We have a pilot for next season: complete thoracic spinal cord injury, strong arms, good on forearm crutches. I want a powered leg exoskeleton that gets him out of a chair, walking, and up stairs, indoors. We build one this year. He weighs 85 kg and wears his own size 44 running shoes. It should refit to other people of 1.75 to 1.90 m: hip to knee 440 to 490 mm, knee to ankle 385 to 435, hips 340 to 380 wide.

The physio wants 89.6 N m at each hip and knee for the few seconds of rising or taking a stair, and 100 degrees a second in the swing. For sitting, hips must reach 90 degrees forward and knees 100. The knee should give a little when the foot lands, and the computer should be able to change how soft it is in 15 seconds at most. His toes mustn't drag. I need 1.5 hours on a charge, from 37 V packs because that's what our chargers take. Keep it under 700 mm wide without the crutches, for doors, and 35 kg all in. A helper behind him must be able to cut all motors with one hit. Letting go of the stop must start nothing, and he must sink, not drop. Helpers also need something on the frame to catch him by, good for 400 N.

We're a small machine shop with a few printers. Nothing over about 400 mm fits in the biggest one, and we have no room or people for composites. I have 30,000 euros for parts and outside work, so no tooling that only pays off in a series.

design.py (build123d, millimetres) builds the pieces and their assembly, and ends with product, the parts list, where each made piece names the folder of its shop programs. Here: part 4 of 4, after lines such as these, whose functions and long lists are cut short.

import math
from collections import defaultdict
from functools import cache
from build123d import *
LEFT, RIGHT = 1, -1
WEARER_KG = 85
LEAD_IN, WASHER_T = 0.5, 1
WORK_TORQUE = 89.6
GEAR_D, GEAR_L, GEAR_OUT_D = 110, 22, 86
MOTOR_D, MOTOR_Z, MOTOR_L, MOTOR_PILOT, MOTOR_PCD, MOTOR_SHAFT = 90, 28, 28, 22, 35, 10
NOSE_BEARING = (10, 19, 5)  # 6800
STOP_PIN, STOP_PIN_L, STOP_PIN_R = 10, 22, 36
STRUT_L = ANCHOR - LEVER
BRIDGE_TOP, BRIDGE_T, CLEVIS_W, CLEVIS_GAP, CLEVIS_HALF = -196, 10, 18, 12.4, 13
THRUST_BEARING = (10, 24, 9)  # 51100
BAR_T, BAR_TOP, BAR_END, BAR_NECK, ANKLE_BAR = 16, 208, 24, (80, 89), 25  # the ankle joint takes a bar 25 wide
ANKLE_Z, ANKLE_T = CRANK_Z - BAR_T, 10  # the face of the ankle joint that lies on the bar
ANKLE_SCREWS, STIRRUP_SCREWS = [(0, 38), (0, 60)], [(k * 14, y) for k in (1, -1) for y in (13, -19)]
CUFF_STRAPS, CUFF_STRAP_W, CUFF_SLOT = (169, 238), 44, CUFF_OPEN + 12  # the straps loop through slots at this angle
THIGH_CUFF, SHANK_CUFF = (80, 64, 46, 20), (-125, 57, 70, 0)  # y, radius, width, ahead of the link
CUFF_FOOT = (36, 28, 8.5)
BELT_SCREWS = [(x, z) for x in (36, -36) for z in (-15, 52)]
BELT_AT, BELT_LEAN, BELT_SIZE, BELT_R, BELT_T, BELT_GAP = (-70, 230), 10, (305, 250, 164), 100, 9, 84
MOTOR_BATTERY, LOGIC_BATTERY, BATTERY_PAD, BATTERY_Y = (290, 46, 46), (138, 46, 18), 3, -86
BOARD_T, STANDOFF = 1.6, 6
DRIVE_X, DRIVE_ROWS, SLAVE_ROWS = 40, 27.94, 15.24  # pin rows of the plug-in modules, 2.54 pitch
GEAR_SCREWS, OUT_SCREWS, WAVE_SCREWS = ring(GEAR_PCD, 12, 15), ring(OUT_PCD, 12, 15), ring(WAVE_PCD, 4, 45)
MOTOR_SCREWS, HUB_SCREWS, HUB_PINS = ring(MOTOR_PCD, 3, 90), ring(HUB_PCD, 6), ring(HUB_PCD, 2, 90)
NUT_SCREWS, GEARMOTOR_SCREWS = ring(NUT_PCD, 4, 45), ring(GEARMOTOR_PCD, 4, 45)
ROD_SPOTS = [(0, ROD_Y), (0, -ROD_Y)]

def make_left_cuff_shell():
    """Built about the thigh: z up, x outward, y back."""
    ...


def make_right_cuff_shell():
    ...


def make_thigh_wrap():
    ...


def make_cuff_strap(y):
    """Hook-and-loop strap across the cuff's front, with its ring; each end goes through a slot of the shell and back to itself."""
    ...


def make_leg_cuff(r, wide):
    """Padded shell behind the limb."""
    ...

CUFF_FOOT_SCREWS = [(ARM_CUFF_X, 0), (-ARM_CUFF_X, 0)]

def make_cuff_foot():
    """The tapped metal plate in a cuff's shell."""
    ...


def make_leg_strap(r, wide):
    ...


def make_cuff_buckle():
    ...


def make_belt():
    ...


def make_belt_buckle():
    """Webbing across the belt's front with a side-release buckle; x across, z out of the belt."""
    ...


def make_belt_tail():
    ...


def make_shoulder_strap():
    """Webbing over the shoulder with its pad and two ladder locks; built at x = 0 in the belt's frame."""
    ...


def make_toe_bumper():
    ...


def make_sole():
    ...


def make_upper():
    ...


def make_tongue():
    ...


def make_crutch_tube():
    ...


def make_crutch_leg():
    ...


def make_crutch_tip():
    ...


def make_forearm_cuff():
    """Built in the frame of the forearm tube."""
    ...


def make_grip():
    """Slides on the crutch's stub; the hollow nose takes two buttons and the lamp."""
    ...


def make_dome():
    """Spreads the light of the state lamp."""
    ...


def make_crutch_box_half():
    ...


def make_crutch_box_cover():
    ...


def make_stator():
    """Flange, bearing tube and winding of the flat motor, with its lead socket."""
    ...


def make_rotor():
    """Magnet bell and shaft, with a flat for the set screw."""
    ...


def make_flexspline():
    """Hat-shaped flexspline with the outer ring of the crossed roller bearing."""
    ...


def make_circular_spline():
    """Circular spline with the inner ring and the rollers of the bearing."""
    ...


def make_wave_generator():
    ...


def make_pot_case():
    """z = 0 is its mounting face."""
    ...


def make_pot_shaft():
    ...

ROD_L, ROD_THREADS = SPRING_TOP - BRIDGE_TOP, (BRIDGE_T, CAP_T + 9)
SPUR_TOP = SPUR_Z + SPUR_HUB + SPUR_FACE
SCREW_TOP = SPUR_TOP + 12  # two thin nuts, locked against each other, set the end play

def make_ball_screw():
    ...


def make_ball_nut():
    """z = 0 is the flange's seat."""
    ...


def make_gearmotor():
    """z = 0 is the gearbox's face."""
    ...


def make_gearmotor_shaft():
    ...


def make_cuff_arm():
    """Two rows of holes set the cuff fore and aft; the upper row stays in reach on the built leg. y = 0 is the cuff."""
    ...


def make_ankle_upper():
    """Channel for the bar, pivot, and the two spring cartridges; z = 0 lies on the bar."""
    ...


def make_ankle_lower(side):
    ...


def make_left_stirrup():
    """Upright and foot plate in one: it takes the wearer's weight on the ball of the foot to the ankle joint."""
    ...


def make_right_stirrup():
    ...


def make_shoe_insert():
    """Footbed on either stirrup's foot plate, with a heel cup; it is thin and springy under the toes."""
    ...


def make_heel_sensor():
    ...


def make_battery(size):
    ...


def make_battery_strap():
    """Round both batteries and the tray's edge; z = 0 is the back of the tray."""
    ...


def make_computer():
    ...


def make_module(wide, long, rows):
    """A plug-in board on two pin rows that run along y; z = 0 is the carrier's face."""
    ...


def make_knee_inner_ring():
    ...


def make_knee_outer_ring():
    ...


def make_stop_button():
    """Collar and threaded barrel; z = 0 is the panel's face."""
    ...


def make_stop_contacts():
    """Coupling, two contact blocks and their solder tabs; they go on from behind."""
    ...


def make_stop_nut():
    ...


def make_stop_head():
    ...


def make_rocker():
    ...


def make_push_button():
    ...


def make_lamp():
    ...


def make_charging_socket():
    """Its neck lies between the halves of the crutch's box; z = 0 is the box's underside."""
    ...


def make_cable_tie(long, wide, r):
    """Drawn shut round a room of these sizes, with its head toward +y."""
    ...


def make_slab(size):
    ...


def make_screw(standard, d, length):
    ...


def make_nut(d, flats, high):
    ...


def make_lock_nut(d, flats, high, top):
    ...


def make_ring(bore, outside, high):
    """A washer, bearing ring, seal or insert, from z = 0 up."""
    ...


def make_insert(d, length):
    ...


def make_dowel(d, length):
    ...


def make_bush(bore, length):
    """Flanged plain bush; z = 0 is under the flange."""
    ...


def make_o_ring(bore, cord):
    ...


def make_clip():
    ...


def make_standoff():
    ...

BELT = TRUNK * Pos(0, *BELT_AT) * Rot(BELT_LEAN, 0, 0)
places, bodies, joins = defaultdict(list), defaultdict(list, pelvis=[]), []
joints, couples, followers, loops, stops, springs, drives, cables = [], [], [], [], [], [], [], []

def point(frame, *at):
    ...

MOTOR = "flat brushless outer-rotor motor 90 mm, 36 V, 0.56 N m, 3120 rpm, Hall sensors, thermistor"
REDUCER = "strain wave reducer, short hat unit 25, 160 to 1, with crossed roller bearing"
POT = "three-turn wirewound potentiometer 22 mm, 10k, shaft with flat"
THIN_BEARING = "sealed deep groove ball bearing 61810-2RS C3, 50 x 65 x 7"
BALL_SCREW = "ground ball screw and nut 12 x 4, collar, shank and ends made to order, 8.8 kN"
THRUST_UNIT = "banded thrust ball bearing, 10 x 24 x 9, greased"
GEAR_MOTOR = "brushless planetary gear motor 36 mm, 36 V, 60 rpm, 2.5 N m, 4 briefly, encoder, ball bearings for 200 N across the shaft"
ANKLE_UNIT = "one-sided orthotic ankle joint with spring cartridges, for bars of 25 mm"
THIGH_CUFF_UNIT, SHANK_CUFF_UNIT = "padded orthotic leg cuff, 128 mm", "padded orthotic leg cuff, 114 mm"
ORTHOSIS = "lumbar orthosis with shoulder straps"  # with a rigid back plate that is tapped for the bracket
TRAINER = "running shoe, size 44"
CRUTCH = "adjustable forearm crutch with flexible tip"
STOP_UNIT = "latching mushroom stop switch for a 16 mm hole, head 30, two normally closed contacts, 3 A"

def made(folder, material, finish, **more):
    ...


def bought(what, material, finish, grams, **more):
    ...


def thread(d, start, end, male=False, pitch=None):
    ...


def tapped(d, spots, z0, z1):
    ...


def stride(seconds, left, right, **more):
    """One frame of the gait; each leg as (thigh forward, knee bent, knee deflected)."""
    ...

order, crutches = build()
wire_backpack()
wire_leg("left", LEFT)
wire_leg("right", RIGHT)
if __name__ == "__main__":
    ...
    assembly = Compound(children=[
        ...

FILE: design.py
        *[at * make_cuff_arm() for at in places["Cuff arm"]],  # Cuff arm
        *[at * make_left_cuff_shell() for at in places["Left cuff shell"]],  # Left cuff shell
        *[at * make_right_cuff_shell() for at in places["Right cuff shell"]],  # Right cuff shell
        *[at * make_left_stirrup() for at in places["Left stirrup"]],  # Left stirrup
        *[at * make_right_stirrup() for at in places["Right stirrup"]],  # Right stirrup
        *[at * make_shoe_insert() for at in places["Shoe insert"]],  # Shoe insert
        *[at * make_grip() for at in places["Grip"]],  # Grip
        *[at * make_dome() for at in places["Dome"]],  # Dome
        *[at * make_crutch_box_half() for at in places["Crutch box half"]],  # Crutch box half
        *[at * make_crutch_box_cover() for at in places["Crutch box cover"]],  # Crutch box cover
        *[at * make_stator() for at in places["Motor stator"]],  # Motor stator
        *[at * make_rotor() for at in places["Motor rotor"]],  # Motor rotor
        *[at * make_flexspline() for at in places["Flexspline"]],  # Flexspline
        *[at * make_circular_spline() for at in places["Circular spline"]],  # Circular spline
        *[at * make_wave_generator() for at in places["Wave generator"]],  # Wave generator
        *[at * make_ring(MOTOR_SHAFT, MOTOR_PILOT, 7) for at in places["Shaft seal"]],  # Shaft seal
        *[at * make_o_ring(92, 1.5) for at in places["Housing O-ring"]],  # Housing O-ring
        *[at * make_o_ring(66, 1.5) for at in places["Hub O-ring"]],  # Hub O-ring
        *[at * make_ring(NOSE_BEARING[0], 12.9, NOSE_BEARING[2]) for at in places["Nose bearing inner ring"]],  # Nose bearing inner ring
        *[at * make_ring(13, *NOSE_BEARING[1:]) for at in places["Nose bearing outer ring"]],  # Nose bearing outer ring
        *[at * make_knee_inner_ring() for at in places["Knee bearing inner ring"]],  # Knee bearing inner ring
        *[at * make_knee_outer_ring() for at in places["Knee bearing outer ring"]],  # Knee bearing outer ring
        *[at * make_pot_case() for at in places["Potentiometer case"]],  # Potentiometer case
        *[at * make_pot_shaft() for at in places["Potentiometer shaft"]],  # Potentiometer shaft
        *[at * make_ball_screw() for at in places["Ball screw"]],  # Ball screw
        *[at * make_ball_nut() for at in places["Ball nut"]],  # Ball nut
        *[at * make_ring(THRUST_BEARING[0] + 1, THRUST_BEARING[1], 6) for at in places["Thrust bearing race"]],  # Thrust bearing race
        *[at * make_ring(THRUST_BEARING[0], THRUST_BEARING[1] - 0.2, 3) for at in places["Thrust bearing washer"]],  # Thrust bearing washer
        *[at * make_gearmotor() for at in places["Pretension motor"]],  # Pretension motor
        *[at * make_gearmotor_shaft() for at in places["Pretension motor shaft"]],  # Pretension motor shaft
        *[at * make_bush(10, 9) for at in places["Bush 10x12x9"]],  # Bush 10x12x9
        *[at * make_bush(12, 12) for at in places["Bush 12x14x12"]],  # Bush 12x14x12
        *[at * make_ankle_upper() for at in places["Ankle joint"]],  # Ankle joint
        *[at * make_ankle_lower(LEFT) for at in places["Left ankle rocker"]],  # Left ankle rocker
        *[at * make_ankle_lower(RIGHT) for at in places["Right ankle rocker"]],  # Right ankle rocker
        *[at * make_heel_sensor() for at in places["Heel sensor"]],  # Heel sensor
        *[at * make_sole() for at in places["Trainer sole"]],  # Trainer sole
        *[at * make_upper() for at in places["Trainer upper"]],  # Trainer upper
        *[at * make_tongue() for at in places["Trainer tongue"]],  # Trainer tongue
        *[at * make_toe_bumper() for at in places["Trainer toe bumper"]],  # Trainer toe bumper
        *[at * make_leg_cuff(*THIGH_CUFF[1:3]) for at in places["Thigh cuff"]],  # Thigh cuff
        *[at * make_cuff_foot() for at in places["Thigh cuff foot"]],  # Thigh cuff foot
        *[at * make_leg_strap(*THIGH_CUFF[1:3]) for at in places["Thigh cuff strap"]],  # Thigh cuff strap
        *[at * make_cuff_buckle() for at in places["Thigh cuff buckle"]],  # Thigh cuff buckle
        *[at * make_leg_cuff(*SHANK_CUFF[1:3]) for at in places["Shank cuff"]],  # Shank cuff
        *[at * make_cuff_foot() for at in places["Shank cuff foot"]],  # Shank cuff foot
        *[at * make_leg_strap(*SHANK_CUFF[1:3]) for at in places["Shank cuff strap"]],  # Shank cuff strap
        *[at * make_cuff_buckle() for at in places["Shank cuff buckle"]],  # Shank cuff buckle
        *[at * make_thigh_wrap() for at in places["Thigh wrap"]],  # Thigh wrap
        *[at * make_cuff_strap(CUFF_STRAPS[0]) for at in places["Lower cuff strap"]],  # Lower cuff strap
        *[at * make_cuff_strap(CUFF_STRAPS[1]) for at in places["Upper cuff strap"]],  # Upper cuff strap
        *[at * make_belt() for at in places["Belt"]],  # Belt
        *[at * make_belt_buckle() for at in places["Belt buckle"]],  # Belt buckle
        *[at * make_belt_tail() for at in places["Belt tail"]],  # Belt tail
        *[at * make_shoulder_strap() for at in places["Shoulder strap"]],  # Shoulder strap
        *[at * make_battery(MOTOR_BATTERY) for at in places["Motor battery"]],  # Motor battery
        *[at * make_battery(LOGIC_BATTERY) for at in places["Logic battery"]],  # Logic battery
        *[at * make_battery_strap() for at in places["Battery strap"]],  # Battery strap
        *[at * make_computer() for at in places["Main computer"]],  # Main computer
        *[at * make_module(32, 43, DRIVE_ROWS) for at in places["Servo drive"]],  # Servo drive
        *[at * make_module(18.5, 50, SLAVE_ROWS) for at in places["Slave computer"]],  # Slave computer
        *[at * make_stop_button() for at in places["Stop button"]],  # Stop button
        *[at * make_stop_contacts() for at in places["Stop button contacts"]],  # Stop button contacts
        *[at * make_stop_head() for at in places["Stop button head"]],  # Stop button head
        *[at * make_stop_nut() for at in places["Stop button nut"]],  # Stop button nut
        *[at * make_rocker() for at in places["Main switch"]],  # Main switch
        *[at * make_push_button() for at in places["Start button"]],  # Start button
        *[at * make_crutch_tube() for at in places["Crutch tube"]],  # Crutch tube
        *[at * make_crutch_leg() for at in places["Crutch leg"]],  # Crutch leg
        *[at * make_crutch_tip() for at in places["Crutch tip"]],  # Crutch tip
        *[at * make_forearm_cuff() for at in places["Forearm cuff"]],  # Forearm cuff
        *[at * make_push_button() for at in places["Grip button"]],  # Grip button
        *[at * make_lamp() for at in places["State lamp"]],  # State lamp
        *[at * make_slab((5, 20, 31.5)) for at in places["Crutch cell"]],  # Crutch cell
        *[at * make_charging_socket() for at in places["Charging socket"]],  # Charging socket
        *[at * make_cable_tie(23.1, 23.6, 6) for at in places["Trunk tie"]],  # Trunk tie
        *[at * make_cable_tie(ANKLE_BAR + 6.2, BAR_T + ANKLE_T, 0.3) for at in places["Lead tie"]],  # Lead tie
        *[at * make_slab((5, 18, 34)) for at in places["Crutch radio"]],  # Crutch radio
        *[at * make_screw("ISO4762", 3, 6) for at in places["Cap screw M3x6"]],  # Cap screw M3x6
        *[at * make_screw("ISO4762", 3, 10) for at in places["Cap screw M3x10"]],  # Cap screw M3x10
        *[at * make_screw("ISO4762", 3, 12) for at in places["Cap screw M3x12"]],  # Cap screw M3x12
        *[at * make_screw("ISO4762", 4, 10) for at in places["Cap screw M4x10"]],  # Cap screw M4x10
        *[at * make_screw("ISO4762", 4, 12) for at in places["Cap screw M4x12"]],  # Cap screw M4x12
        *[at * make_screw("ISO4762", 4, 16) for at in places["Cap screw M4x16"]],  # Cap screw M4x16
        *[at * make_screw("ISO4762", 4, 30) for at in places["Cap screw M4x30"]],  # Cap screw M4x30
        *[at * make_screw("ISO4762", 4, 45) for at in places["Cap screw M4x45"]],  # Cap screw M4x45
        *[at * make_screw("ISO4762", 5, 12) for at in places["Cap screw M5x12"]],  # Cap screw M5x12
        *[at * make_screw("ISO4762", 5, 20) for at in places["Cap screw M5x20"]],  # Cap screw M5x20
        *[at * make_screw("ISO4762", 5, 55) for at in places["Cap screw M5x55"]],  # Cap screw M5x55
        *[at * make_screw("ISO4762", 5, 60) for at in places["Cap screw M5x60"]],  # Cap screw M5x60
        *[at * make_screw("ISO4762", 6, 20) for at in places["Cap screw M6x20"]],  # Cap screw M6x20
        *[at * make_screw("ISO4762", 6, 45) for at in places["Cap screw M6x45"]],  # Cap screw M6x45
        *[at * make_screw("ISO4762", 8, 20) for at in places["Cap screw M8x20"]],  # Cap screw M8x20
        *[at * make_screw("ISO7380", 3, 8) for at in places["Button screw M3x8"]],  # Button screw M3x8
        *[at * make_screw("ISO7380", 3, 12) for at in places["Button screw M3x12"]],  # Button screw M3x12
        *[at * make_screw("ISO7380", 4, 12) for at in places["Button screw M4x12"]],  # Button screw M4x12
        *[at * make_screw("ISO7380", 5, 16) for at in places["Button screw M5x16"]],  # Button screw M5x16
        *[at * make_screw("ISO7380", 5, 20) for at in places["Button screw M5x20"]],  # Button screw M5x20
        *[at * make_screw("ISO7380", 6, 20) for at in places["Button screw M6x20"]],  # Button screw M6x20
        *[at * make_screw("ISO7380", 6, 30) for at in places["Button screw M6x30"]],  # Button screw M6x30
        *[at * make_screw("ISO7380", 8, 25) for at in places["Button screw M8x25"]],  # Button screw M8x25
        *[at * make_screw("ISO10642", 4, 10) for at in places["Countersunk screw M4x10"]],  # Countersunk screw M4x10
        *[at * make_screw("ISO10642", 5, 12) for at in places["Countersunk screw M5x12"]],  # Countersunk screw M5x12
        *[at * make_screw("ISO10642", 5, 16) for at in places["Countersunk screw M5x16"]],  # Countersunk screw M5x16
        *[at * make_screw("ISO10642", 6, 20) for at in places["Countersunk screw M6x20"]],  # Countersunk screw M6x20
        *[at * make_screw("ISO10642", 6, 25) for at in places["Countersunk screw M6x25"]],  # Countersunk screw M6x25
        *[at * make_screw("ISO4026", 3, 8) for at in places["Set screw M3x8"]],  # Set screw M3x8
        *[at * make_screw("ISO4026", 4, 6) for at in places["Set screw M4x6"]],  # Set screw M4x6
        *[at * make_screw("ISO4026", 4, 10) for at in places["Set screw M4x10"]],  # Set screw M4x10
        *[at * make_screw("TAPPING", 2.9, 16) for at in places["Tapping screw 2.9x16"]],  # Tapping screw 2.9x16
        *[at * make_lock_nut(6, 10, 5.2, 7) for at in places["Lock nut M6"]],  # Lock nut M6
        *[at * make_lock_nut(5, 8, 4.7, 6.2) for at in places["Lock nut M5"]],  # Lock nut M5
        *[at * make_nut(10, 16, 5) for at in places["Thin nut M10x1"]],  # Thin nut M10x1
        *[at * make_ring(5.3, 10, WASHER_T) for at in places["Washer M5"]],  # Washer M5
        *[at * make_ring(8.4, 16, 1.6) for at in places["Washer M8"]],  # Washer M8
        *[at * make_dowel(5, 16) for at in places["Dowel 5x16"]],  # Dowel 5x16
        *[at * make_dowel(8, 18) for at in places["Dowel 8x18"]],  # Dowel 8x18
        *[at * make_dowel(10, 28) for at in places["Trunnion pin"]],  # Trunnion pin
        *[at * make_dowel(STOP_PIN, STOP_PIN_L) for at in places["Hip stop pin"]],  # Hip stop pin
        *[at * make_clip() for at in places["Pin clip"]],  # Pin clip
        *[at * make_insert(3, 5) for at in places["Insert M3"]],  # Insert M3
        *[at * make_insert(4, 6) for at in places["Insert M4"]],  # Insert M4
        *[at * make_standoff() for at in places["Standoff"]],  # Standoff
    ])

    product = {
        "name": "VariLeg powered leg exoskeleton",
        "yearly": 1,
        "pieces": {
            "Cross tube": made("cross_tube", "aluminium 6063-T6", "anodised black"),
            "Tube core": made("tube_core", "PA12", "white plastic"),
            "Width slide": made("width_slide", "aluminium 6061-T6", "anodised black"),
            "Left frame arm": made("left_frame_arm", "aluminium 6061-T6", "anodised black"),
            "Right frame arm": made("right_frame_arm", "aluminium 6061-T6", "anodised black"),
            "Grab loop": made("grab_loop", "mild steel S235", "black paint"),
            "Back bracket": made("back_bracket", "aluminium 6061-T6", "anodised black"),
            "Backpack box": made("backpack_box", "PA12", "white paint"),
            "Backpack lid": made("backpack_lid", "PA12", "white paint"),
            "Tray": made("tray", "aluminium 5052-H32", "aluminium"),
            "Battery pad": made("battery_pad", "foam", "black foam"),
            "Cable grommet": made("cable_grommet", "rubber EPDM", "black rubber"),
            "Power board": made("power_board", "FR4", "green"),
            "Carrier board": made("carrier_board", "FR4", "green"),
            "Hip housing": made("hip_housing", "aluminium 7075-T6", "anodised aluminium"),
            "Hip cap": made("hip_cap", "PA12", "black plastic"),
            "Hip stop": made("hip_stop", "aluminium 7075-T6", "anodised black"),
            "Hip pad": made("hip_pad", "foam", "#1a3a90 foam"),
            "Lever": made("lever", "aluminium 7075-T6", "anodised aluminium"),
            "Lever cap": made("lever_cap", "aluminium 7075-T6", "anodised aluminium"),
            "Input hub": made("input_hub", "stainless steel 303", "stainless steel"),
            "Output hub": made("output_hub", "aluminium 7075-T6", "anodised aluminium"),
            "Pot pinion": made("pot_pinion", "acetal (POM)", "white plastic"),
            "Pot bracket": made("pot_bracket", "PA12", "black plastic"),
            "Thigh head": made("thigh_head", "aluminium 7075-T6", "anodised black"),
            "Inner plate": made("inner_plate", "aluminium 7075-T6", "anodised black"),
            "Outer plate": made("outer_plate", "aluminium 7075-T6", "anodised black"),
            "Web": made("web", "aluminium 6061-T6", "anodised black"),
            "Post": made("post", "stainless steel 303", "stainless steel"),
            "Knee stop": made("knee_stop", "stainless steel 303", "stainless steel"),
            "Swivel": made("swivel", "aluminium 7075-T6", "anodised aluminium"),
            "Spring cap": made("spring_cap", "aluminium 7075-T6", "anodised aluminium"),
            "Spring seat": made("spring_seat", "aluminium 7075-T6", "anodised aluminium"),
            "Clevis": made("clevis", "aluminium 7075-T6", "anodised aluminium", threads=[thread(6, (y, BRIDGE_TOP + STRUT_L, 0), (y, BRIDGE_TOP + STRUT_L - BRIDGE_T, 0)) for _, y in ROD_SPOTS]),
            "Tie rod": made("tie_rod", "alloy steel 42CrMo4", "blackened steel", threads=[thread(6, (0, 0, -ROD_THREADS[0]), (0, 0, -2), True), thread(6, (0, 0, ROD_L + 2), (0, 0, ROD_L + ROD_THREADS[1]), True)]),
            "Lever pin": made("lever_pin", "alloy steel 42CrMo4", "blackened steel"),
            "Knee spring": made("knee_spring", "spring steel", "blue paint"),
            "Spur gear": made("spur_gear", "alloy steel 42CrMo4", "blackened steel"),
            "Pod rim": made("pod_rim", "ABS", "white plastic"),
            "Pod lid": made("pod_lid", "ABS", "white plastic"),
            "Seam tab": made("seam_tab", "PA12", "white plastic"),
            "Shank head": made("shank_head", "aluminium 7075-T6", "anodised black"),
            "Shank bar": made("shank_bar", "aluminium 7075-T6", "anodised black"),
            "Shank cover": made("shank_cover", "PA12", "white paint"),
            "Cuff arm": made("cuff_arm", "aluminium 6061-T6", "anodised black"),
            "Left cuff shell": made("left_cuff_shell", "PA12", "black plastic"),
            "Right cuff shell": made("right_cuff_shell", "PA12", "black plastic"),
            "Left stirrup": made("left_stirrup", "alloy steel 42CrMo4", "zinc steel"),
            "Right stirrup": made("right_stirrup", "alloy steel 42CrMo4", "zinc steel"),
            "Shoe insert": made("shoe_insert", "PA12", "black plastic"),
            "Grip": made("grip", "PA12", "black plastic"),
            "Dome": made("dome", "PETG", "#e4f2e4 plastic"),
            "Crutch box half": made("crutch_box_half", "PA12", "dark grey plastic"),
            "Crutch box cover": made("crutch_box_cover", "PA12", "dark grey plastic"),
            "Motor stator": bought(MOTOR, "steel, copper and aluminium", "grey steel", 370, threads=tapped(5, MOTOR_SCREWS, MOTOR_Z, MOTOR_Z + 8)),
            "Motor rotor": bought(MOTOR, "steel and magnets", "blackened steel", 230),
            "Flexspline": bought(REDUCER, "alloy steel", "grey steel", 490, threads=tapped(4, GEAR_SCREWS, GEAR_L, GEAR_L - 14)),
            "Circular spline": bought(REDUCER, "alloy steel", "bright steel", 340, threads=tapped(4, OUT_SCREWS, 0, 9)),
            "Wave generator": bought(REDUCER, "bearing steel", "bright steel", 120),
            "Shaft seal": bought("radial shaft seal 10 x 22 x 7, form A", "rubber NBR", "black rubber", 4),
            "Housing O-ring": {"bought": "ORING 92x1.5"},
            "Hub O-ring": {"bought": "ORING 66x1.5"},
            "Nose bearing inner ring": {"bought": "BEARING 6800"},
            "Nose bearing outer ring": {"bought": "BEARING 6800"},
            "Knee bearing inner ring": bought(THIN_BEARING, "bearing steel", "ground steel", 24),
            "Knee bearing outer ring": bought(THIN_BEARING, "bearing steel", "ground steel", 27),
            "Potentiometer case": bought(POT, "plastic and brass", "blue plastic", 18, threads=[thread(10, (0, 0, 0), (0, 0, -8.5), True)]),
            "Potentiometer shaft": bought(POT, "stainless steel", "stainless steel", 5),
            "Ball screw": bought(BALL_SCREW, "bearing steel", "bright steel", 185, threads=[thread(10, (0, 0, SPUR_TOP - 1), (0, 0, SCREW_TOP), True)]),
            "Ball nut": bought(BALL_SCREW, "bearing steel", "grey steel", 137),
            "Thrust bearing race": bought(THRUST_UNIT, "bearing steel", "ground steel", 12),
            "Thrust bearing washer": bought(THRUST_UNIT, "bearing steel", "ground steel", 8),
            "Pretension motor": bought(GEAR_MOTOR, "steel and copper", "grey steel", 410, threads=tapped(3, GEARMOTOR_SCREWS, 0, -7)),
            "Pretension motor shaft": bought(GEAR_MOTOR, "steel", "bright steel", 20),
            "Bush 10x12x9": bought("flanged composite bush 10 x 12 x 9, flange 18", "mild steel strip with sintered bronze and PTFE lining", "tin-plated steel", 3.4),
            "Bush 12x14x12": bought("flanged plain bush 12 x 14 x 12, flange 20, plastic", "filled pa6 with solid lubricant", "dark grey plastic", 1),
            "Ankle joint": bought(ANKLE_UNIT, "titanium", "bright steel", 170),
            "Left ankle rocker": bought(ANKLE_UNIT, "titanium", "bright steel", 85, threads=tapped(5, STIRRUP_SCREWS, -2 * ANKLE_T, -ANKLE_T - 0.1)),
            "Right ankle rocker": bought(ANKLE_UNIT, "titanium", "bright steel", 85, threads=tapped(5, STIRRUP_SCREWS, -2 * ANKLE_T, -ANKLE_T - 0.1)),
            "Heel sensor": bought("force-sensitive resistor 18 mm", "PET", "amber plastic", 0.3),
            "Trainer sole": bought(TRAINER, "foam", "#d4d021 rubber", 170),
            "Trainer upper": bought(TRAINER, "fabric", "#1c5c96 fabric", 100),
            "Trainer tongue": bought(TRAINER, "fabric", "#d4d021 fabric", 20),
            "Trainer toe bumper": bought(TRAINER, "rubber", "#d4d021 rubber", 2),
            "Thigh cuff": bought(THIGH_CUFF_UNIT, "PA6", "black plastic", 90),
            "Thigh cuff foot": bought(THIGH_CUFF_UNIT, "aluminium", "aluminium", 22, threads=tapped(5, CUFF_FOOT_SCREWS, 0, -CUFF_FOOT[2])),
            "Thigh cuff strap": bought(THIGH_CUFF_UNIT, "fabric", "black fabric", 30),
            "Thigh cuff buckle": bought(THIGH_CUFF_UNIT, "aluminium", "aluminium", 28),
            "Shank cuff": bought(SHANK_CUFF_UNIT, "PA6", "black plastic", 110),
            "Shank cuff foot": bought(SHANK_CUFF_UNIT, "aluminium", "aluminium", 22, threads=tapped(5, CUFF_FOOT_SCREWS, 0, -CUFF_FOOT[2])),
            "Shank cuff strap": bought(SHANK_CUFF_UNIT, "fabric", "black fabric", 40),
            "Shank cuff buckle": bought(SHANK_CUFF_UNIT, "aluminium", "aluminium", 28),
            "Thigh wrap": bought("padded neoprene thigh wrap, hook-and-loop", "foam", "#1660c0 fabric", 85),
            "Lower cuff strap": bought("hook-and-loop cinch strap 44 x 180 with ring", "fabric", "black fabric", 18),
            "Upper cuff strap": bought("hook-and-loop cinch strap 44 x 190 with ring", "fabric", "black fabric", 19),
            "Belt": bought(ORTHOSIS, "fabric over a PP shell", "black fabric", 620, threads=[thread(5, (x, BELT_SIZE[1] / 2, z), (x, BELT_SIZE[1] / 2 - 7.5, z)) for x, z in BELT_SCREWS]),
            "Belt buckle": bought(ORTHOSIS, "acetal", "black plastic", 30),
            "Belt tail": bought(ORTHOSIS, "fabric", "black fabric", 8),
            "Shoulder strap": bought(ORTHOSIS, "fabric", "black fabric", 110),
            "Motor battery": bought("lithium polymer battery 37 V 5000 mAh with protection board and thermistor", "lithium polymer", "blue plastic", 1250),
            "Logic battery": bought("lithium polymer battery 7.4 V 4000 mAh with protection board and thermistor", "lithium polymer", "grey plastic", 220),
            "Battery strap": bought("hook-and-loop battery strap 25 mm", "fabric", "red fabric", 8),
            "Main computer": bought("single-board computer 5 V 1 W with radio and CAN", "FR4", "blue plastic", 35),
            "Servo drive": bought("servo drive module 50 V 5 A, 15 A peak", "FR4", "green plastic", 12),
            "Slave computer": bought("microcontroller module STM32, 30 pins, 5 V", "FR4", "white plastic", 8),
            "Stop button": bought(STOP_UNIT, "pa6", "black plastic", 5, threads=[thread(16, (0, 0, 0), (0, 0, -9.5), True, 1)]),
            "Stop button contacts": bought(STOP_UNIT, "pa6", "grey plastic", 5),
            "Stop button head": bought(STOP_UNIT, "pa6", "red plastic", 6),
            "Stop button nut": bought(STOP_UNIT, "pa6", "grey plastic", 1.5, threads=[thread(16, (0, 0, 0), (0, 0, 4), False, 1)]),
            "Main switch": bought("rectangular rocker switch 21 x 15, cut-out 19.2 x 13, 1-pole, 10 A", "PA6", "black plastic", 4),
            "Start button": bought("push-in button 12 mm, momentary, 1 A, green", "PA6", "green plastic", 4),
            "Crutch tube": bought(CRUTCH, "aluminium", "black paint", 330),
            "Crutch leg": bought(CRUTCH, "aluminium", "black paint", 125),
            "Crutch tip": bought(CRUTCH, "rubber", "black rubber", 95),
            "Forearm cuff": bought(CRUTCH, "PA6", "black plastic", 55),
            "Grip button": bought("push-in button 12 mm, momentary, 5 V", "PA6", "red plastic", 4),
            "State lamp": {"bought": "LED 5"},
            "Crutch cell": bought("lithium polymer cell 3.7 V 280 mAh with protection board and thermistor", "lithium polymer", "aluminium", 6),
            "Charging socket": bought("miniature DC socket 2.5 x 0.7 mm on a lead, 5 V", "PVC", "black plastic", 1),
            "Trunk tie": bought("nylon tie 3.6 wide, drawn tight round post and cable and cut off", "PA6", "black plastic", 0.5, flexible=True),
            "Lead tie": bought("nylon tie 3.6 wide, drawn tight round bar and lead and cut off", "PA6", "black plastic", 0.5, flexible=True),
            "Crutch radio": bought("radio module 2.4 GHz with button inputs and charger, 3.7 V", "FR4", "blue plastic", 4),
            "Cap screw M3x6": {"bought": "ISO4762 M3x6", "finish": "blackened steel"},
            "Cap screw M3x10": {"bought": "ISO4762 M3x10", "finish": "blackened steel"},
            "Cap screw M3x12": {"bought": "ISO4762 M3x12", "finish": "blackened steel"},
            "Cap screw M4x10": {"bought": "ISO4762 M4x10", "finish": "blackened steel"},
            "Cap screw M4x12": {"bought": "ISO4762 M4x12", "finish": "blackened steel"},
            "Cap screw M4x16": {"bought": "ISO4762 M4x16", "finish": "blackened steel"},
            "Cap screw M4x30": {"bought": "ISO4762 M4x30", "finish": "blackened steel"},
            "Cap screw M4x45": {"bought": "ISO4762 M4x45", "finish": "blackened steel"},
            "Cap screw M5x12": {"bought": "ISO4762 M5x12", "finish": "blackened steel"},
            "Cap screw M5x20": {"bought": "ISO4762 M5x20", "finish": "blackened steel"},
            "Cap screw M5x55": {"bought": "ISO4762 M5x55", "finish": "blackened steel"},
            "Cap screw M5x60": {"bought": "ISO4762 M5x60", "finish": "blackened steel"},
            "Cap screw M6x20": {"bought": "ISO4762 M6x20", "finish": "blackened steel"},
            "Cap screw M6x45": {"bought": "ISO4762 M6x45", "finish": "blackened steel"},
            "Cap screw M8x20": {"bought": "ISO4762 M8x20", "finish": "blackened steel"},
            "Button screw M3x8": {"bought": "ISO7380 M3x8", "finish": "blackened steel"},
            "Button screw M3x12": {"bought": "ISO7380 M3x12", "finish": "blackened steel"},
            "Button screw M4x12": {"bought": "ISO7380 M4x12", "finish": "blackened steel"},
            "Button screw M5x16": {"bought": "ISO7380 M5x16", "finish": "blackened steel"},
            "Button screw M5x20": {"bought": "ISO7380 M5x20", "finish": "blackened steel"},
            "Button screw M6x20": {"bought": "ISO7380 M6x20", "finish": "blackened steel"},
            "Button screw M6x30": {"bought": "ISO7380 M6x30", "finish": "blackened steel"},
            "Button screw M8x25": {"bought": "ISO7380 M8x25", "finish": "blackened steel"},
            "Countersunk screw M4x10": {"bought": "ISO10642 M4x10", "finish": "blackened steel"},
            "Countersunk screw M5x12": {"bought": "ISO10642 M5x12", "finish": "blackened steel"},
            "Countersunk screw M5x16": {"bought": "ISO10642 M5x16", "finish": "blackened steel"},
            "Countersunk screw M6x20": {"bought": "ISO10642 M6x20", "finish": "blackened steel"},
            "Countersunk screw M6x25": {"bought": "ISO10642 M6x25", "finish": "blackened steel"},
            "Set screw M3x8": {"bought": "ISO4026 M3x8", "finish": "blackened steel"},
            "Set screw M4x6": {"bought": "ISO4026 M4x6", "finish": "blackened steel"},
            "Set screw M4x10": {"bought": "ISO4026 M4x10", "finish": "blackened steel"},
            "Tapping screw 2.9x16": {"bought": "TAPPING 2.9x16"},
            "Lock nut M6": {"bought": "ISO7040 M6"},
            "Lock nut M5": {"bought": "ISO7040 M5"},
            "Thin nut M10x1": {"bought": "ISO4035 M10x1"},
            "Washer M5": {"bought": "ISO7089 M5"},
            "Washer M8": {"bought": "ISO7089 M8"},
            "Dowel 5x16": {"bought": "ISO2338 5x16"},
            "Dowel 8x18": {"bought": "ISO2338 8x18"},
            "Trunnion pin": {"bought": "ISO2338 10x28"},
            "Hip stop pin": {"bought": "ISO2338 10x22"},
            "Pin clip": {"bought": "DIN6799 8"},
            "Insert M3": {"bought": "INSERT M3x5"},
            "Insert M4": {"bought": "INSERT M4x6"},
            "Standoff": bought("hexagon standoff M3 x 6, male and female, stud 6", "brass", "brass", 1.3, threads=[thread(3, (0, 0, 0), (0, 0, -6), True), thread(3, (0, 0, STANDOFF), (0, 0, 1))]),
        },
        "bodies": dict(bodies), "joins": joins, "joints": joints, "couples": couples, "followers": followers, "loops": loops, "stops": stops, "springs": springs,
        "drives": drives,
        "tools": [{"on": "Belt-1", "at": point(BELT, 0, 0, 0), "payload_kg": WEARER_KG}],
        "carries": [{"on": ["Shoe insert-2"], "newtons": round(WEARER_KG * 9.81)},
                    {"on": ["Right cuff shell-1"], "newtons": round(WEARER_KG * 9.81 / 2), "way": [0, 1, 0]}],
        "bends": [["Belt tail-1", cuff] for cuff in ("Right cuff shell-1", "Upper cuff strap-2", "Thigh wrap-2")],  # loose webbing, which folds right out of the cuff's way
        "balances": True,  # by the wearer and the crutches; it has no brakes and doesn't stand by itself
        "beside": crutches,  # in the wearer's hands
        "cables": cables,
        "order": order,
        "show": [stride(0.8, (14, 16, 8), (-12, 18, 0)), stride(0.9, (2, 10, 5), (28, 68, 0)), stride(0.8, (-8, 4, 0), (22, 12, 0)),
                 stride(0.7, (-12, 18, 0), (14, 16, 8)), stride(0.9, (28, 68, 0), (2, 10, 5)), stride(0.8, (22, 12, 0), (-8, 4, 0)),
                 stride(1.2, (70, 80, 0), (-6, 6, 0), **{"left pretension": -20, "right pretension": 6})],
        "spec": {"grams": 35000, "volts": 37, "run_hours": 1.5,
                 "loads": [{"joint": f"right {joint}", "newton_metres": WORK_TORQUE} for joint in ("hip", "knee")]},
    }
